**Product**
A rigid, insulated three-pole link busbar that connects a motor circuit breaker to the contactor beside it.

**Who needs it**
Panel builders. Hand-wired links take time and can swap phases, which reverses the motor.

**Goals**
- Fitted and exchanged from the front, dead, with hand tools.
- Terminals 2-4-6 go to 1-3-5, both counted from the left.
- Middle price level; 20,000 a year.

**Must fit** (device frame, no public standard)
- Breaker on the left, contactor on the right, each 55 mm wide, with a 9 mm gap. The contactor's top end is 89.6 mm above the breaker's bottom end.
- Poles at 17.5 mm, centred on each device; the contactor's clamps sit 1.75 mm right of its poles.
- Clamps take flat ends 2 mm thick: 8 mm wide (breaker), 4.4 mm (contactor), at least 10 mm long. Their rear faces lie 43.1 and 40.7 mm behind the breaker's keyed front. The contactor's keyed front stands 2 mm further forward.
- Removable terminal blocks sit on the devices by two headed keys at 17.5 mm: neck 2.8, head 5.5, height 5, depth 3 mm. Each block has a panel 1.5 mm high and 51 mm wide on its device side; the breaker's end is sunk to take it. The link goes between device and block and repeats this joint. It may space them by 6.5 mm at most.
- The contactor block's rear corners must be caught.

**Targets**
- 65 A a pole, 690 V, 50/60 Hz, 6 kV impulse.
- Between phases: 5.5 mm clearance, 10 mm creepage. Solid insulation 0.8 mm, V-0.
- Rise under 60 K; ambient -20 to 60 °C.
- Survives the 10 kA peak that the breaker lets through.
- 50 N along a blade, or rearwards at its root, moves it 1 mm at most.
- IP20 once fitted.
- 130 g at most.

**Maker**
A low-voltage accessories firm with moulding, presswork, machining, a toolroom, assembly and electrical test; suppliers for plating, castings, extrusions, cable, springs and printed parts.

## Design

**What the brief fixes**

The link is an S: one arm under the breaker, a web in the 9 mm gap, one arm over the contactor. Three limits shape it. The web has 9 mm for everything, an arm has 6.5 mm, and the copper must stay light enough for 130 g.

The hardest load is the fault. At 10 kA peak, conductors 8 mm apart push with 2×10⁻⁷ × 10,000² / 0.008 = 2.5 N/mm. At 3.2 mm that becomes 6.3 N/mm.

**Keeping the phase order**

All six blades stand at the rear of the arms. The bar to the farthest pole must therefore run in front of the others. In the lower arm that is L1; in the upper arm it is L3. L1 and L3 have to change places on the way, or the motor turns backwards.

Changing places needs two levels of copper. In an arm, two 2 mm bars, 1.2 mm between them and 1.1 mm outside each make 7.4 mm, over the 6.5 mm allowed. In the web, two bars and three 1.2 mm layers make 7.6 mm, which fits in 9. Three levels would need 10.8 mm and do not.

So each arm has one level, with lanes 13.5, 21.5 and 29.5 mm behind the front, and the web has two levels 3.2 mm apart. L1 crosses to the rear low down on the left level. L3 crosses to the front higher up on the right level. L2 keeps the middle lane and steps from right to left between the two crossings.

**Solid resin instead of a cover**

A snap-on cover leaves air beside the bars, also through the seams of any loose wall between them. At 6 kV, air asks for 5.5 mm, so two levels would take 2 + 5.5 + 2 = 9.5 mm before any wall. I mould the housing directly over the bars instead. Solid resin then separates the phases by 1.2 mm between levels and 2 mm between lanes.

The resin also carries the fault force. Where L1 and L3 lie face to face, at least 1.1 mm of resin at each edge ties them: 6.3 / 2.2 = 2.9 MPa. The price is that a damaged link is replaced whole.

**How much copper**

The clamps set the thickness at 2 mm. A 6 mm wide run gives 12 mm², or 65 / 12 = 5.4 A/mm². A long free bar would usually get about 3.5 A/mm², hence 18.6 mm². Over three bars of about 215 mm that is 107 g of copper, and with the housing the link would pass 130 g. At 12 mm² the copper is about 69 g.

Each pole has about 0.0172 × 215 / 12 = 0.31 mΩ. That makes 1.3 W cold and about 1.7 W at 100 °C. The heat goes straight into the resin and out through the clamps.

The bars are copper ETP, stamped from 2 mm strip in progressive dies. Their sideways crossings are cut in the flat, so nothing is bent edgewise. L1's two bends at the ends of the web have a 0.8 mm inner radius, the remaining bends 1.6 mm. Such crooked blanks nest badly: by estimate only a quarter of the coil becomes bars, and the rest returns to the mill.

**Holding the bars while the resin flows**

In the web each bar would be free over about 94 mm. If the melt pressed 1 MPa harder on one face, a bar held at both ends would bow 6 × 94⁴ / (384 × 120,000 × 4) = 2.5 mm, more than the 1.2 mm between phases.

A first shot, the carrier, therefore joins the three bars from 9 to 92 mm height. Two pegs locate it in the housing's mould. Small pips, 0.9 mm high, lap over the bars' edges and meet the mould before copper can. Thin ribs, 0.35 mm wide and 0.5 mm high, follow each bar's edges and ring the pegs; where two bars lie side by side, their ribs join.

The longest arm runs are L1 below and L3 above. Each gets a snap-on clip near its knee, which keeps at least 0.8 mm of resin on the bar's faces.

**The housing and its joints**

Housing, carrier and clips are all PA6-GF30 V0. At this volume moulds pay. The housing's mould has two halves and three slides:
- the front slide forms keys and keyways;
- the rear slide forms the hooks and clamps the six blades;
- the side slide forms the ridges in the web and takes the carrier's pegs.

The arms are cored from below and the web from the right, leaving walls from 1.2 mm and ridges around the copper, with 2° of draft on the ridges.

Each arm is 5.7 mm thick, with two headed keys toward the device and two keyways with 0.2 mm play toward the block. The lower arm has a 1.5 mm raised panel for the breaker's sunk end, and both arms are sunk by as much for the blocks' panels. Two rigid hooks are meant to catch the contactor block's rear corners. The outer one stands 1.7 mm beyond the contactor's side.

The lower arm ends in fingers that leave an 11 mm opening at each pole for the breaker's tongue. Stepped ribs stand between the upper blades. The web also has three round marks in front and a hole, a slot and a small ramp on top; the lower arm has three pits.

No parts are bought in; only strip and resin are.

**Order of assembly**

1. Lay L1, L2 and L3 in the carrier's mould and mould the carrier.
2. Snap one clip on L1 in the lower arm and one on L3 in the upper, from the front.
3. Lay the pack in the housing's mould and mould the housing.
4. Gauge the blades, check resistance and phase order, and flash-test every link.

**Check against the brief**

- Phase order: met; each bar is one piece from terminal to terminal.
- Fitting from the front: met by layout; the keys enter from the front and the blocks go back on after.
- Gap of 9 mm: met at nominal only. The web is also 9 mm, so its tolerance lies wholly below, at +0/−0.2 mm.
- Block spacing: met, 5.7 mm.
- Clearance: met, 9.5 mm between lower blades and 13.1 mm between upper ones.
- Creepage: met over the surface, 11.5 mm between the 6 mm necks of the lower blades. Inside, the seam between the shots runs only 2 mm from bar to bar, and unfused it could flash over between phases. So the carrier has its thin ribs between the bars and round the pegs, made to melt into the second shot. That the shots fuse there is to be tested after heat and damp.
- Solid insulation: met as drawn, but not shown once moulded. At its thinnest, as inside L1's lower bend into the web, it is 1.1 mm. Bars can shift 1.2 − 0.9 = 0.3 mm in the mould before the pips stop them, which leaves 1.1 − 0.3 = 0.8 mm, the limit itself, before any tolerance. The tolerances must be worked out, and pips and clips made higher by as much. With a 1.6 mm inner radius that bend would have 0.96 mm and could be left with 0.96 − 0.3 = 0.66 mm, hence L1's 0.8 mm radius. Before release the bend must be tried on half-hard copper, and first samples must be cut open there.
- V-0: met by the resin grade.
- Blades and keys: met at nominal sizes. The blades are 2 mm thick, 8 and 4.4 mm wide, and reach 10.3 mm past the lower shoulder and 13 mm past the upper bend where 10 is asked; the keys have the frame's neck, head, height and depth. The fit on real devices is to be tested.
- The block's rear corners: two hooks are drawn, but the brief doesn't place the corners, so the catch isn't shown. The block must be measured and the hooks set to it.
- 6 kV impulse, and -20 to 60 °C ambient: to be tested.
- Rise under 60 K: to be tested. I expect about 45 K, and 5.4 A/mm², or 65 / 8.8 = 7.4 in the upper blades, leaves no room for a poor clamp.
- 10 kA peak: 2.9 MPa in the resin ties; to be tested.
- 50 N on a blade: along the upper blade, 50 × 2.6 / 2.93 = 44 MPa at its bend; rearwards at its root, 50 × 3.6 / 2.93 = 61 MPa. Half-hard copper bears both. The 1 mm limit also depends on the arm and is to be tested.
- IP20: to be tested with both blocks fitted.
- Mass: met. The pieces as drawn come to about 113 g by estimate; the 104 g in the specification is the catalogue's figure.
- Middle price: not costed. Three bar dies and three moulds for 20,000 a year are the main burden.

**Weak spots still open**

- Between the crown of a keyway and the key on the other face there is only 0.5 mm of resin. A boss around the keyway carries the key, and it needs a push test; if it cracks, the boss must grow.
- At pips and clips, the seam between the shots comes within 0.3 mm of the surface, and at the pegs it reaches it. Unfused, that is short of the 0.8 mm of solid resin asked. Cut samples must show that the shots fuse there, or pips and clips need melting ribs too and the pegs' ribs must be enlarged. The flash test then checks every link.
- The web's upper corner has about 4.4 mm of resin beside the copper, which cools slowly and may sink; if first samples do, it must be cored.

design.py (build123d, millimetres) builds the pieces and their assembly, and ends with product, the parts list, where each made piece names the folder of its shop programs. Its other words: joins: how the copies of a body hold; order: each copy with the way it comes from, and how far; stands: false if it is held, hung or bolted down; mounted: what a wall, door or bench holds; part_of: the larger machine; yearly: how many are made in a year; spec: the ratings, loads, sizes and flows of such a product; tools: tool points with their payload.

FILE: design.py
"""S-shaped three-pole link from a motor circuit breaker to the contactor beside it, 690 V, 65 A.

A first shot joins the three bars in a carrier; the housing is moulded over them and leaves only the six blades bare.
The resin bears a fault's force along the whole of each bar: at 10 kA, 6 N a millimetre where two lie face to face, under 3 MPa.
"""
from functools import cache
from math import cos, radians, sin, tan

from build123d import *


# Devices. x = 0 is the middle of the web, y = 0 its front, z = 0 the underside of the lower arm.
PITCH, DEVICE, WEB = 17.5, 55, 9
CENTRE, END = (WEB + DEVICE) / 2, WEB / 2 + DEVICE
POLES = [CENTRE - PITCH, CENTRE, CENTRE + PITCH]
KEYS = [CENTRE - PITCH / 2, CENTRE + PITCH / 2]

# Housing
HEIGHT, ARM, STEP, EDGE_R, TIP_R = 101, 5.7, 1.5, 0.7, 0.5
DEPTH, WEB_DEPTH, UPPER_FRONT = 43, 52, -2
FLOOR, PANEL_TOP = HEIGHT - STEP, ARM + STEP
PANEL_W, PANEL_FRONT = 51, 8.5
FINGER_W, FINGER_BACK, FINGER_ROOT, FINGER_TIP, SLOT_W, SLOT_FRONT = 6.5, 51, 2.4, 0.9, 2, 37
GUIDE_W, GUIDE_BACK, HORN_BACK, PRONG_W, PRONG_BACK = 1, 60, 62, 2.5, 56
RIM_W, SHELF_W, SHELF_BACK = 1.75, 7, 51
SUNK_W = DEVICE - 2 * RIM_W
RIB_W, RIB_FRONT, RIB_RISE, RIB_LOW, RIB_HIGH = 1.3, 26.5, (34, 37), 1.7, 2.7
HOOK_FRONT, HOOK_BACK, HOOK_H, NOSE_T, EAR_H = 56, 59, 5.2, 1.3, 21.5
HOOK_W, HOOK_SLOPE, HOOK_NOSE = 8, 3.5, 2.3
POST_X, POST_W, POST_NOSE, POST_FOOT = END - 0.3, 2, 5, 2
KEY_NECK, KEY_HEAD, KEY_H, KEY_T = 2.8, 5.5, 5, 3
KEYWAY_PLAY, BOSS_W = 0.2, 8.5
LEDGE_T = 2  # thickness of the shelves and the ear
MARKS, MARK_D, MARK_DEPTH = [25.5, 55.5, 75.5], 3, 0.4
PITS, PIT_Y, PIT_D, PIT_DEPTH = [-53.5, -34, -16.5], 2.5, 1.5, 0.4
TOP_HOLE, TOP_HOLE_D, TOP_SLOT, TOP_SLOT_Y, TOP_DEPTH = (-0.8, 45), 2, (6, 1.5), 13.5, 0.6
RAMP_W, RAMP_L, RAMP_H = 1.7, 8, 0.8
WALL, FRONT_WALL, FLANK, DRAFT, FLANGE_DRAFT = 1.2, 1.5, 1.5, 2, 0.55  # the arms are cored from below, the web from the right
SKIN, CORNER_FROM = WALL - WEB / 2, 90  # inside of the web's wall, and the height from which its upper corner is filled

T, BAR_W, BEND_R, CORNER_R = 2, 6, 1.6, 1
MID_R = BEND_R + T / 2
L1_R = 0.8 + T / 2  # L1 bends tighter at the web: its lower bend lies close under the housing's inner corner
LANES = FRONT_LANE, MID_LANE, REAR_LANE = 13.5, 21.5, 29.5  # the front two pass before the contactor's ribs
Z_LOW, Z_UP = (STEP + ARM) / 2, HEIGHT - (STEP + ARM) / 2  # level of the bars in each arm
LEFT, RIGHT = SKIN + T / 2, SKIN + WALL + 3 * T / 2  # their two levels in the web, a wall apart
CROSSINGS = {0: 12, 2: 63}  # heights at which L1 and L3 start to change lanes
JOGS, JOG_ANGLE = {1: 35, 2: 86}, 35  # heights at which L2 and L3 step to the left level
KNEES = (35.5, 45), (33, 60)  # depth and angle at which a bar reaches its blade, in the lower arm and the upper
RUN_FROM = 6  # the flat run in an arm starts this far from the middle of the web
LOWER_W, LOWER_Y, LOWER_TIP, SHOULDER = 8, 42.1, -11.8, -0.5
UPPER_W, UPPER_Y, UPPER_TIP, UPPER_SHIFT = 4.4, 39.7, 113, 1.75
UPPER_POLES, FLOOR_BACK = [x + UPPER_SHIFT for x in POLES], UPPER_Y - MID_R
TIP_CHAMFER, LEAD_L, NICK_AT, NICK_W = 1, 1.5, 5.5, 1.5
COIN = 0.2  # depth of the nick, and of the lead-in on each face

# Carrier and clips
CARRIER_Z, RAIL, JOG_WINDOW = (9, 92), 1.2, (1, 5)
GATE_Z, GATE_W, GATE_H, VESTIGE = 14, 2, 1, 0.2  # the gate on the carrier's rear edge
CARRIER_BACK = REAR_LANE + BAR_W / 2 + RAIL
PEG_Y, PEGS, PEG_D, PEG_H, LUG_W = 12.5, [35, 56], 2.5, 3.5, 5
PIP_D, PIP_TOP, PIP_H = 3, 1, 0.9  # wherever the melt pushes a bar, pips and clips meet the mould first and keep their height of resin on it
PIP_OFF = 2.2  # from the middle of a lane
PIPS = [(FRONT_LANE - PIP_OFF, RIGHT, [81]), (MID_LANE - PIP_OFF, RIGHT, [11, 29]), (MID_LANE - PIP_OFF, LEFT, [46, 88]),
        (REAR_LANE + PIP_OFF, RIGHT, [11, 35, 58]), (REAR_LANE + PIP_OFF, LEFT, [76, 88])]
MELT, MELT_H = (0.65, 1), 0.5  # thin ribs that melt into the second shot: near and far side from the edge of a bar or peg, and height
MELT_Z = CARRIER_Z[0] - MELT_H, CARRIER_Z[1] + MELT_H
CLIP_W, CLIP_TOP, CLIP_T, CLIP_BACK, CLIP_BOSS = 3, 1, 0.8, 1, (8, 10)
BARB, BARB_L, CLIP_PLAY = 0.3, 1, 0.1
CLIPS = [(-24, FRONT_LANE, Z_LOW), (36, FRONT_LANE, Z_UP)]  # at the knees of the two longest runs, which keep them from sliding on


def across(y):
    """The sketch plane (x, z) at depth y; it faces the front."""
    return Plane.XZ.offset(-y)


def about(middle, width):
    return middle - width / 2, middle + width / 2


def block(xs, ys, zs, mode=Mode.ADD):
    """A box between two values on each axis."""
    with Locations((sum(xs) / 2, sum(ys) / 2, sum(zs) / 2)):
        return Box(*(b - a for a, b in (xs, ys, zs)), mode=mode)


def band(points, width, radius):
    """A strip of even width along a line with rounded corners."""
    with BuildSketch() as strip:
        with BuildLine():
            FilletPolyline(points, radius=radius) if len(points) > 2 else Line(points)
        trace(line_width=width)
    return strip.sketch


def rectangle(xs, ys):
    return [(xs[0], ys[0]), (xs[1], ys[0]), (xs[1], ys[1]), (xs[0], ys[1])]


def drafted(corners, start, end):
    """A plan drawn out from one height to another, narrowing by the mould's draft."""
    with BuildPart() as prism:
        with BuildSketch(Plane.XY.offset(start)):
            Polygon(corners, align=None)
        extrude(amount=end - start, taper=DRAFT)
    return prism.part


def levels(phase, heights=(0, HEIGHT)):
    """Middle line (x, z) of bar 0, 1 or 2 in the web; L2 and L3 start on the right level and step left once they have crossed."""
    if phase not in JOGS:
        return [(LEFT, z) for z in heights]
    start, end = about(JOGS[phase], (RIGHT - LEFT) / tan(radians(JOG_ANGLE)))
    return [(RIGHT, heights[0]), (RIGHT, start), (LEFT, end), (LEFT, heights[1])]


def route(phase):
    """Middle line (x, z) of a bar, from its lower blade to its upper one."""
    return [(-POLES[2 - phase], Z_LOW), *levels(phase, (Z_LOW, Z_UP)), (UPPER_POLES[phase], Z_UP)]


def climb(phase, heights=(0, HEIGHT)):
    """Middle line (y, z) of a bar in the web; L1 and L3 change lanes at 45 degrees."""
    first, last = LANES[phase], LANES[2 - phase]
    crossing = [(first, CROSSINGS[phase]), (last, CROSSINGS[phase] + abs(last - first))] if phase in CROSSINGS else []
    return [(first, heights[0]), *crossing, (last, heights[1])]


def arm_plan(phase, upper, beside=0, start=RUN_FROM):
    """Plan (x, y) of a bar in an arm, widened by beside: out along one edge to the blade's bend, and back along the other."""
    way, x, y, neck, lane = (1, UPPER_POLES[phase], UPPER_Y, UPPER_W, LANES[2 - phase]) if upper else (-1, -POLES[2 - phase], LOWER_Y, BAR_W, LANES[phase])
    knee, angle = KNEES[upper][0], radians(KNEES[upper][1])
    edges = []
    for side in 1, -1:
        half, throat = side * (BAR_W / 2 + beside), side * (neck / 2 + beside)
        edges += [(way * start, lane - half), (x + way * (half + (lane - half - knee) * cos(angle)) / sin(angle), lane - half),
                  (x + way * throat, knee + (throat * sin(angle) - half) / cos(angle)), (x + way * throat, y - MID_R)][::side]
    return edges[::way]


def blade_side(upper):
    """One edge (half width, z) of a blade; its flat back is clamped against a terminal tongue of the contactor (upper) or the breaker."""
    if upper:
        return [(UPPER_W / 2, Z_UP - T), (UPPER_W / 2, UPPER_TIP - TIP_CHAMFER), (UPPER_W / 2 - TIP_CHAMFER, UPPER_TIP)]
    return [(BAR_W / 2, Z_LOW + T), (BAR_W / 2, SHOULDER), (LOWER_W / 2, SHOULDER - (LOWER_W - BAR_W) / 2),
            (LOWER_W / 2, LOWER_TIP + TIP_CHAMFER), (LOWER_W / 2 - TIP_CHAMFER, LOWER_TIP)]


def blade(upper):
    way, y, root, tip = (1, UPPER_Y, Z_UP, UPPER_TIP) if upper else (-1, LOWER_Y, Z_LOW, LOWER_TIP)
    side, front = blade_side(upper), y - T / 2
    with BuildPart() as end:
        with BuildSketch(Plane.YZ):
            add(band([(y - MID_R - 1, root), (y, root), (y, tip)], T, MID_R))
            # The pressed nick across the front, and a lead-in on both faces of the tip
            with Locations((front, tip - way * NICK_AT)):
                Rectangle(2 * COIN, NICK_W, mode=Mode.SUBTRACT)
            for face in about(y, T):
                with Locations((face, tip)):
                    Polygon((COIN, 0), (0, LEAD_L), (-COIN, 0), (0, -LEAD_L), align=None, mode=Mode.SUBTRACT)
        extrude(amount=LOWER_W / 2, both=True)
        with BuildSketch(across(y - MID_R)) as face:
            Polygon(side + [(-x, z) for x, z in reversed(side)], align=None)
            fillet(face.vertices().filter_by(lambda v: abs(v.Y - side[0][1]) > 1), CORNER_R)
        extrude(amount=2 * MID_R, dir=(0, 1, 0), mode=Mode.INTERSECT)
    return end.part


@cache
def bar(phase):
    line = route(phase)
    with BuildPart() as strip:
        # The climb through the web, from one lane to the other
        with BuildSketch(across(0)):
            add(band([(-RUN_FROM, Z_LOW), *line[1:-1], (RUN_FROM, Z_UP)], T, MID_R if phase else L1_R))
        extrude(amount=-DEPTH)
        with BuildSketch(Plane.YZ):
            add(band(climb(phase), BAR_W, BAR_W))
        extrude(amount=WEB, both=True, mode=Mode.INTERSECT)
        # Arms and blades
        for upper, (x, z) in enumerate((line[0], line[-1])):
            corners = arm_plan(phase, upper)
            with BuildSketch(Plane.XY.offset(z)) as plan:
                Polygon(corners, align=None)
                fillet([plan.vertices().sort_by_distance(corners[k])[0] for k in (1, 2, 5, 6)], CORNER_R)
            extrude(amount=T / 2, both=True)
            with Locations((x, 0, 0)):
                add(blade(upper))
    return strip.part


def make_bar_l1():
    return bar(0)


def make_bar_l2():
    return bar(1)


def make_bar_l3():
    return bar(2)


def bed(over=0, heights=(0, HEIGHT)):
    """Resin on the inside of the web's wall: under and beside each bar and round the pegs."""
    with BuildPart() as resin:
        for phase in range(3):
            line = levels(phase)
            with BuildPart():
                with BuildSketch(Plane.YZ.offset(SKIN)):
                    add(band(climb(phase, heights), BAR_W + 2 * (RAIL + over), BAR_W))
                extrude(amount=WEB, taper=DRAFT)
                with BuildSketch(across(0)):
                    add(band(line, T + 2 * over, MID_R))
                    Polygon((-WEB, HEIGHT), (-WEB, 0), *line, align=None)
                extrude(amount=-DEPTH, mode=Mode.INTERSECT)
        with BuildSketch(Plane.YZ.offset(SKIN)):
            for z in PEGS:
                SlotCenterPoint(((PEG_Y + MID_LANE) / 2, z), (PEG_Y, z), LUG_W + 2 * over)
        extrude(amount=T + over, taper=DRAFT)
    return resin.part


@cache
def make_carrier():
    # The first shot: it parts the bars where they cross, and sets them in the housing's mould
    with BuildPart() as carrier:
        add(bed())
        block(about(0, WEB), (0, DEPTH), CARRIER_Z, Mode.INTERSECT)
        for phase, z in JOGS.items():  # a window ends the wedge of resin under each jog
            block((SKIN, LEFT), about(LANES[2 - phase], BAR_W), [z + h for h in JOG_WINDOW], Mode.SUBTRACT)
        # Two pegs stand in the mould's side slide; pips on both faces lap over the bars' edges
        with BuildSketch(Plane.YZ.offset(LEFT + T / 2)):
            with Locations([(PEG_Y, z) for z in PEGS]):
                Circle(PEG_D / 2)
        extrude(amount=PEG_H, taper=DRAFT)
        for y, level, heights in PIPS:
            with Locations([Plane((x, y, z), z_dir=(way, 0, 0)) for z in heights for x, way in ((SKIN, -1), (level + T / 2, 1))]):
                Cone(PIP_D / 2, PIP_TOP / 2, PIP_H, align=(Align.CENTER, Align.CENTER, Align.MIN))
        # Thin ribs along each bar's edges, on both faces and past both ends, and round the pegs
        for phase in range(3):
            with BuildPart():
                with BuildSketch(across(0)):
                    add(band(levels(phase), T + 2 * MELT_H, MID_R))
                extrude(amount=-DEPTH)
                for reach, heights, mode in (MELT[1], MELT_Z, Mode.INTERSECT), (MELT[0], (0, HEIGHT), Mode.SUBTRACT):
                    with BuildSketch(Plane.YZ):
                        add(band(climb(phase, heights), BAR_W + 2 * reach, BAR_W))
                    extrude(amount=WEB, both=True, mode=mode)
        # At the lower end, the rib between L2 and L3 runs on to the web's wall
        block((SKIN, RIGHT), about((MID_LANE + REAR_LANE) / 2, MELT[1] - MELT[0]), (MELT_Z[0], CARRIER_Z[0] + 1))
        with BuildSketch(Plane.YZ.offset(LEFT + T / 2)):
            with Locations([(PEG_Y, z) for z in PEGS]):
                Circle(PEG_D / 2 + MELT[1])
                Circle(PEG_D / 2 + MELT[0], mode=Mode.SUBTRACT)
        extrude(amount=MELT_H)
        add([bar(phase) for phase in range(3)], mode=Mode.SUBTRACT)
    return carrier.part


@cache
def make_clip():
    # Snaps over a bar from its front edge and keeps it off the faces of the housing's mould; its origin is in the bar
    front, rear, inner, outer = -BAR_W / 2, BAR_W / 2 + CLIP_PLAY, T / 2, T / 2 + CLIP_T
    jaw = [(front, inner), (rear, inner), (rear, inner - BARB), (rear + BARB, inner - BARB), (rear + BARB_L, inner),
           (rear + BARB_L, outer), (front - CLIP_BACK, outer)]
    ridge = [(CLIP_W / 2, inner + BARB), (CLIP_TOP / 2, outer), (-CLIP_TOP / 2, outer), (-CLIP_W / 2, inner + BARB)]
    with BuildPart() as clip:
        with BuildSketch(Plane.YZ):
            Polygon(jaw + [(y, -z) for y, z in reversed(jaw)], align=None)
        extrude(amount=CLIP_W / 2, both=True)
        with BuildSketch(Plane.XZ):
            Polygon(ridge + [(x, -z) for x, z in reversed(ridge)], align=None)
        extrude(amount=BAR_W, both=True, mode=Mode.INTERSECT)
    return clip.part


def key_outline(play=0):
    """The headed key of the 55 wide device frame, standing on the origin."""
    neck, head, flare = KEY_NECK / 2 + play, KEY_HEAD / 2 + play, (KEY_HEAD - KEY_NECK) / 2
    side = [(neck, 0), (neck, KEY_H - 2 * flare), (head, KEY_H - flare)]
    with BuildSketch() as outline:
        with BuildLine():
            Polyline([(-x, z) for x, z in reversed(side)] + side)
            ThreePointArc(side[-1], (0, KEY_H + play), (-head, KEY_H - flare))
        make_face()
        fillet(outline.vertices().group_by(Axis.Y)[-1], TIP_R)
    return outline.sketch


def rib():
    """A stepped barrier between two upper blades, standing on z = 0."""
    with BuildPart() as barrier:
        with BuildSketch(Plane.YZ) as side:
            Polygon((RIB_FRONT, 0), (SHELF_BACK, 0), (SHELF_BACK, RIB_HIGH), (RIB_RISE[1], RIB_HIGH),
                    (RIB_RISE[0], RIB_LOW), (RIB_FRONT, RIB_LOW), align=None)
            fillet(side.vertices().group_by(Axis.Y)[1], EDGE_R)
        extrude(amount=RIB_W / 2, both=True)
        add(drafted(rectangle(about(0, RIB_W), (0, HORN_BACK)), 0, RIB_HIGH), mode=Mode.INTERSECT)
    return barrier.part


def widening(front, rear, bottom, top):
    """An outline (y, z) on the web that widens from bottom to top by the draft of its flanges."""
    lean = abs(top - bottom) * tan(radians(FLANGE_DRAFT))
    return [(front + lean, bottom), (rear - lean, bottom), (rear, top), (front, top)]


def cores():
    # The hollows in the hidden faces; those under the arms take the panel of the breaker's terminal block and the contactor's ribs
    with BuildPart() as hollow:
        add([drafted(rectangle(about(-CENTRE, SUNK_W), (FRONT_WALL, HORN_BACK + WALL)), 0, ARM - WALL),
             drafted(rectangle(about(-CENTRE, PANEL_W - 2 * WALL), (PANEL_FRONT + WALL, DEPTH + WALL)), ARM - WALL, PANEL_TOP - WALL),
             drafted(rectangle(about(CENTRE, SUNK_W), (UPPER_FRONT + FRONT_WALL, DEPTH)), HEIGHT - ARM, FLOOR - WALL)])
        with BuildSketch(Plane.YZ.offset(SKIN)):
            Polygon(widening(WALL, WEB_DEPTH - WALL, FLOOR, 0), align=None)
        extrude(amount=WEB - WALL, dir=(1, 0, 0))
        # Ridges in the web enclose the carrier, and the bars' corners at both its ends
        add(bed(WALL, (-WALL, Z_UP)), mode=Mode.SUBTRACT)
        with BuildSketch(Plane.YZ.offset(SKIN)):
            reach = BAR_W / 2 + RAIL + FLANK
            Polygon(widening(FRONT_LANE - reach, REAR_LANE + reach, CORNER_FROM, HEIGHT), align=None)
        extrude(amount=RIGHT + T / 2 + WALL - SKIN, taper=DRAFT, mode=Mode.SUBTRACT)
        # Ridges under the arms enclose bars and clips; a boss shuts each keyway and carries its key
        for upper, way, start, y, root, crest in (0, -1, WEB / 2, 0, PANEL_TOP - WALL, STEP), (1, 1, 0, UPPER_FRONT, FLOOR, HEIGHT - ARM):
            plans = [arm_plan(phase, upper, FLANK, start) for phase in range(3)] + [rectangle(*map(about, CLIPS[upper], CLIP_BOSS))]
            plans += [rectangle(about(way * x, BOSS_W), (y, y + KEY_T + FLANK)) for x in KEYS]
            add([drafted(plan, root, crest) for plan in plans], mode=Mode.SUBTRACT)
        for x in KEYS:
            block(about(-x, BOSS_W - WALL / 2), (0, KEY_T), (0, STEP), Mode.SUBTRACT)
    return hollow.part


def make_housing():
    web, panel, sunk = about(0, WEB), about(-CENTRE, PANEL_W), about(CENTRE, SUNK_W)
    with BuildPart() as housing:
        # Web, arms and the raised panel of the lower arm
        block(web, (0, WEB_DEPTH), (0, HEIGHT))
        block((-END, 0), (0, DEPTH), (0, ARM))
        block((WEB / 2, END), (UPPER_FRONT, FLOOR_BACK), (HEIGHT - ARM, HEIGHT))
        front = housing.edges().filter_by(Axis.Z).filter_by_position(Axis.Y, UPPER_FRONT, 0)
        fillet(front.filter_by(lambda e: (e.center() - (WEB / 2, 0, HEIGHT - ARM / 2)).length > 1), EDGE_R)
        block(panel, (PANEL_FRONT, DEPTH), (ARM, PANEL_TOP))

        # Side guides of the lower arm
        block((-END, panel[0] + GUIDE_W), (DEPTH, GUIDE_BACK), (0, ARM))
        block((-END, panel[0]), (GUIDE_BACK, HORN_BACK), (ARM / 2, ARM))
        block((panel[0], panel[0] + GUIDE_W), (DEPTH, GUIDE_BACK), (ARM, PANEL_TOP))
        block((panel[1] - PRONG_W, panel[1]), (DEPTH, PRONG_BACK), (ARM - WALL, PANEL_TOP))
        tips = housing.edges().filter_by(Axis.X).filter_by_position(Axis.Y, PRONG_BACK, HORN_BACK)
        fillet(tips.group_by(Axis.Z)[-1] + tips.group_by(Axis.Y)[-1], TIP_R)

        add(cores(), mode=Mode.SUBTRACT)

        # Fingers of the lower arm: a split one between each two poles, a narrow one at the free end
        for left, right in [about(-x, FINGER_W) for x in KEYS] + [(panel[0], panel[0] + PRONG_W)]:
            with BuildSketch(Plane.YZ.offset(left)):
                with Locations((0, PANEL_TOP)):
                    Polygon((SLOT_FRONT, 0), (SLOT_FRONT, -WALL), (DEPTH, -FINGER_ROOT), (FINGER_BACK, -FINGER_TIP), (FINGER_BACK, 0), align=None)
            extrude(amount=right - left)
        for x in KEYS:
            block(about(-x, SLOT_W), (SLOT_FRONT, FINGER_BACK), (ARM / 2, PANEL_TOP), Mode.SUBTRACT)

        # Upper arm: sunk floor inside a rim, shelves with stepped ribs between the blades
        for xs in [about(x, SHELF_W) for x in KEYS] + [(KEYS[1] + PITCH - SHELF_W / 2, END)]:
            block(xs, (FLOOR_BACK, SHELF_BACK), (FLOOR - LEDGE_T, FLOOR))
        block((WEB / 2, sunk[0]), (FLOOR_BACK, SHELF_BACK), (FLOOR - LEDGE_T, HEIGHT))
        block((sunk[1], END), (FLOOR_BACK, HOOK_BACK), (HEIGHT - ARM, HEIGHT))
        add(drafted(rectangle(sunk, (UPPER_FRONT + KEY_T, HORN_BACK)), HEIGHT, FLOOR), mode=Mode.SUBTRACT)
        with Locations([(x, 0, FLOOR) for x in KEYS]):
            add(rib())

        # Ear, and two rigid hooks at the rear of the contactor's terminal block
        block((web[0], web[0] + LEDGE_T), (WEB_DEPTH, HOOK_BACK), (HEIGHT - EAR_H, HEIGHT))
        block(web, (WEB_DEPTH, HOOK_FRONT), (HEIGHT - LEDGE_T, HEIGHT))
        block((END, POST_X + POST_W), (HOOK_FRONT - POST_FOOT, HOOK_FRONT), (HEIGHT - LEDGE_T, HEIGHT))
        with BuildSketch(across(HOOK_FRONT)) as hooks:
            with Locations((web[0], HEIGHT)):
                Polygon((0, -LEDGE_T), (HOOK_W, -LEDGE_T), (HOOK_W, HOOK_H - NOSE_T), (HOOK_W + HOOK_NOSE, HOOK_H - NOSE_T),
                        (HOOK_W + HOOK_NOSE, HOOK_H), (HOOK_SLOPE, HOOK_H), (0, HOOK_H - HOOK_SLOPE), align=None)
            with Locations((POST_X, HEIGHT)):
                Polygon((0, -ARM), (POST_W, -LEDGE_T), (POST_W, HOOK_H), (-POST_NOSE, HOOK_H),
                        (-POST_NOSE, HOOK_H - NOSE_T), (0, HOOK_H - NOSE_T), align=None)
            fillet(hooks.vertices().filter_by(lambda v: v.Y > HEIGHT), TIP_R)
        extrude(amount=HOOK_FRONT - HOOK_BACK)
        with BuildSketch(Plane.YZ.offset(TOP_HOLE[0])):
            Polygon((HOOK_FRONT - RAMP_L, HEIGHT), (HOOK_FRONT, HEIGHT), (HOOK_FRONT, HEIGHT + RAMP_H), align=None)
        extrude(amount=RAMP_W / 2, both=True)

        # Keys toward the devices, keyways toward their terminal blocks
        for y, way, outer, turn in (0, -1, 0, 0), (UPPER_FRONT, 1, HEIGHT, 180):
            for play, z, mode in (0, outer - way * ARM, Mode.ADD), (KEYWAY_PLAY, outer, Mode.SUBTRACT):
                with BuildSketch(across(y)):
                    with Locations([(way * x, z) for x in KEYS]):
                        add(key_outline(play), rotation=turn)
                extrude(amount=-KEY_T, mode=mode)
        for x in KEYS:  # the upper keyways open through the rim onto the sunk floor
            block(about(x, KEY_NECK + 2 * KEYWAY_PLAY), (UPPER_FRONT, RIB_FRONT), (FLOOR, HEIGHT), Mode.SUBTRACT)

        # Marks on the front, pits in the ledge, hole and slot on top
        with BuildSketch(across(0)):
            with Locations([(0, z) for z in MARKS]):
                Circle(MARK_D / 2)
        extrude(amount=-MARK_DEPTH, mode=Mode.SUBTRACT)
        with Locations([(x, PIT_Y, ARM) for x in PITS]):
            Hole(PIT_D / 2, PIT_DEPTH)
        with BuildSketch(Plane.XY.offset(HEIGHT)):
            with Locations(TOP_HOLE):
                Circle(TOP_HOLE_D / 2)
            with Locations((0, TOP_SLOT_Y)):
                Rectangle(*TOP_SLOT)
        extrude(amount=-TOP_DEPTH, mode=Mode.SUBTRACT)

        add(frame(), mode=Mode.SUBTRACT)
    return housing.part


@cache
def frame():
    """All that stands in the housing's mould: bars, clips, and the carrier with the vestige of its gate."""
    with BuildPart() as pack:
        add([*map(bar, range(3)), make_carrier()])
        block((SKIN, SKIN + GATE_H), about(CARRIER_BACK, 2 * VESTIGE), about(GATE_Z, GATE_W))
        with Locations(CLIPS):
            add(make_clip())
    return pack.part


if __name__ == "__main__":
    base = Location((0, 0, -LOWER_TIP))
    assembly = Compound(children=[
        base * make_housing(),  # Housing-1
        base * make_bar_l1(),  # Bar L1-1
        base * make_bar_l2(),  # Bar L2-1
        base * make_bar_l3(),  # Bar L3-1
        base * make_carrier(),  # Carrier-1
        *[base * Location(place) * make_clip() for place in CLIPS],  # Clip
    ])

RESIN = {"material": "PA6-GF30 V0", "finish": "black plastic"}
COPPER = {"material": "copper ETP", "finish": "copper"}
BARS = ["Bar L1-1", "Bar L2-1", "Bar L3-1"]
UPPER_TIPS = [[x, UPPER_Y, UPPER_TIP - LOWER_TIP] for x in UPPER_POLES]
LOWER_TIPS = [[-x, LOWER_Y, 0] for x in reversed(POLES)]
product = {
    "name": "S-shaped three-pole link busbar, circuit breaker to contactor",
    "yearly": 20000,
    "pieces": {"Housing": {"folder": "housing", **RESIN},
               "Carrier": {"folder": "carrier", **RESIN},
               "Clip": {"folder": "clip", **RESIN},
               "Bar L1": {"folder": "bar_l1", **COPPER},
               "Bar L2": {"folder": "bar_l2", **COPPER},
               "Bar L3": {"folder": "bar_l3", **COPPER}},
    "joins": [*(["Carrier-1", copy, "overmould"] for copy in BARS),
              ["Clip-1", BARS[0], "snap"], ["Clip-2", BARS[2], "snap"],
              *(["Housing-1", copy, "overmould"] for copy in [*BARS, "Carrier-1", "Clip-1", "Clip-2"])],
    # The bars are laid in the carrier's mould; with the clips on, that pack is laid in the housing's
    "order": [{"put": ["Bar L1-1"]},
              {"put": ["Bar L2-1"], "from": [1, 0, -1], "travel": 30},
              {"put": ["Bar L3-1"], "from": [1, 0, -1], "travel": 30},
              {"put": ["Carrier-1"], "from": [1, 0, 0], "travel": 20},
              {"put": ["Clip-1", "Clip-2"], "from": [0, -1, 0], "travel": 15},
              {"put": ["Housing-1"], "from": [0, 0, 1], "travel": 20}],
    "stands": False,
    "mounted": ["Housing-1"],  # the keys locate it, and the devices' six clamps hold it by its blades
    "part_of": "breaker and contactor pair in a control panel",
    "spec": {"volts": 690, "amps": 65, "hz": 50, "bil_kv": 6, "cooling": "AN", "celsius": [-20, 60],
             "watts_lost": 6.5,  # 5.2 in the warm bars, the rest in the six clamps
             "ka": 50,  # prospective at 400 V; the link bears only what its breaker lets through, about 10 kA peak
             "ip": 20,  # once the terminal blocks cover the bare blades
             "grams": 104,
             "swap": {"pull": [0, -1, 0], "grip": "Housing-1", "release": "six clamps and both terminal blocks", "live": False, "tools": True},
             "mates": [*([copy, "contactor terminal blade", tip, [0, 0, 1]] for copy, tip in zip(BARS, UPPER_TIPS)),
                       *([copy, "breaker terminal blade", tip, [0, 0, -1]] for copy, tip in zip(BARS, LOWER_TIPS)),
                       ["Housing-1", "keys of the 55 wide device frame"]],
             "loads": [{"on": BARS[1], "newtons": 50, "way": [0, 0, -1], "at": UPPER_TIPS[1]},
                       {"on": BARS[0], "newtons": 50, "way": [0, 0, 1], "at": LOWER_TIPS[0]},
                       {"on": BARS[0], "newtons": 50, "way": [0, 1, 0], "at": [-POLES[2], LOWER_Y, -LOWER_TIP]}]},
}
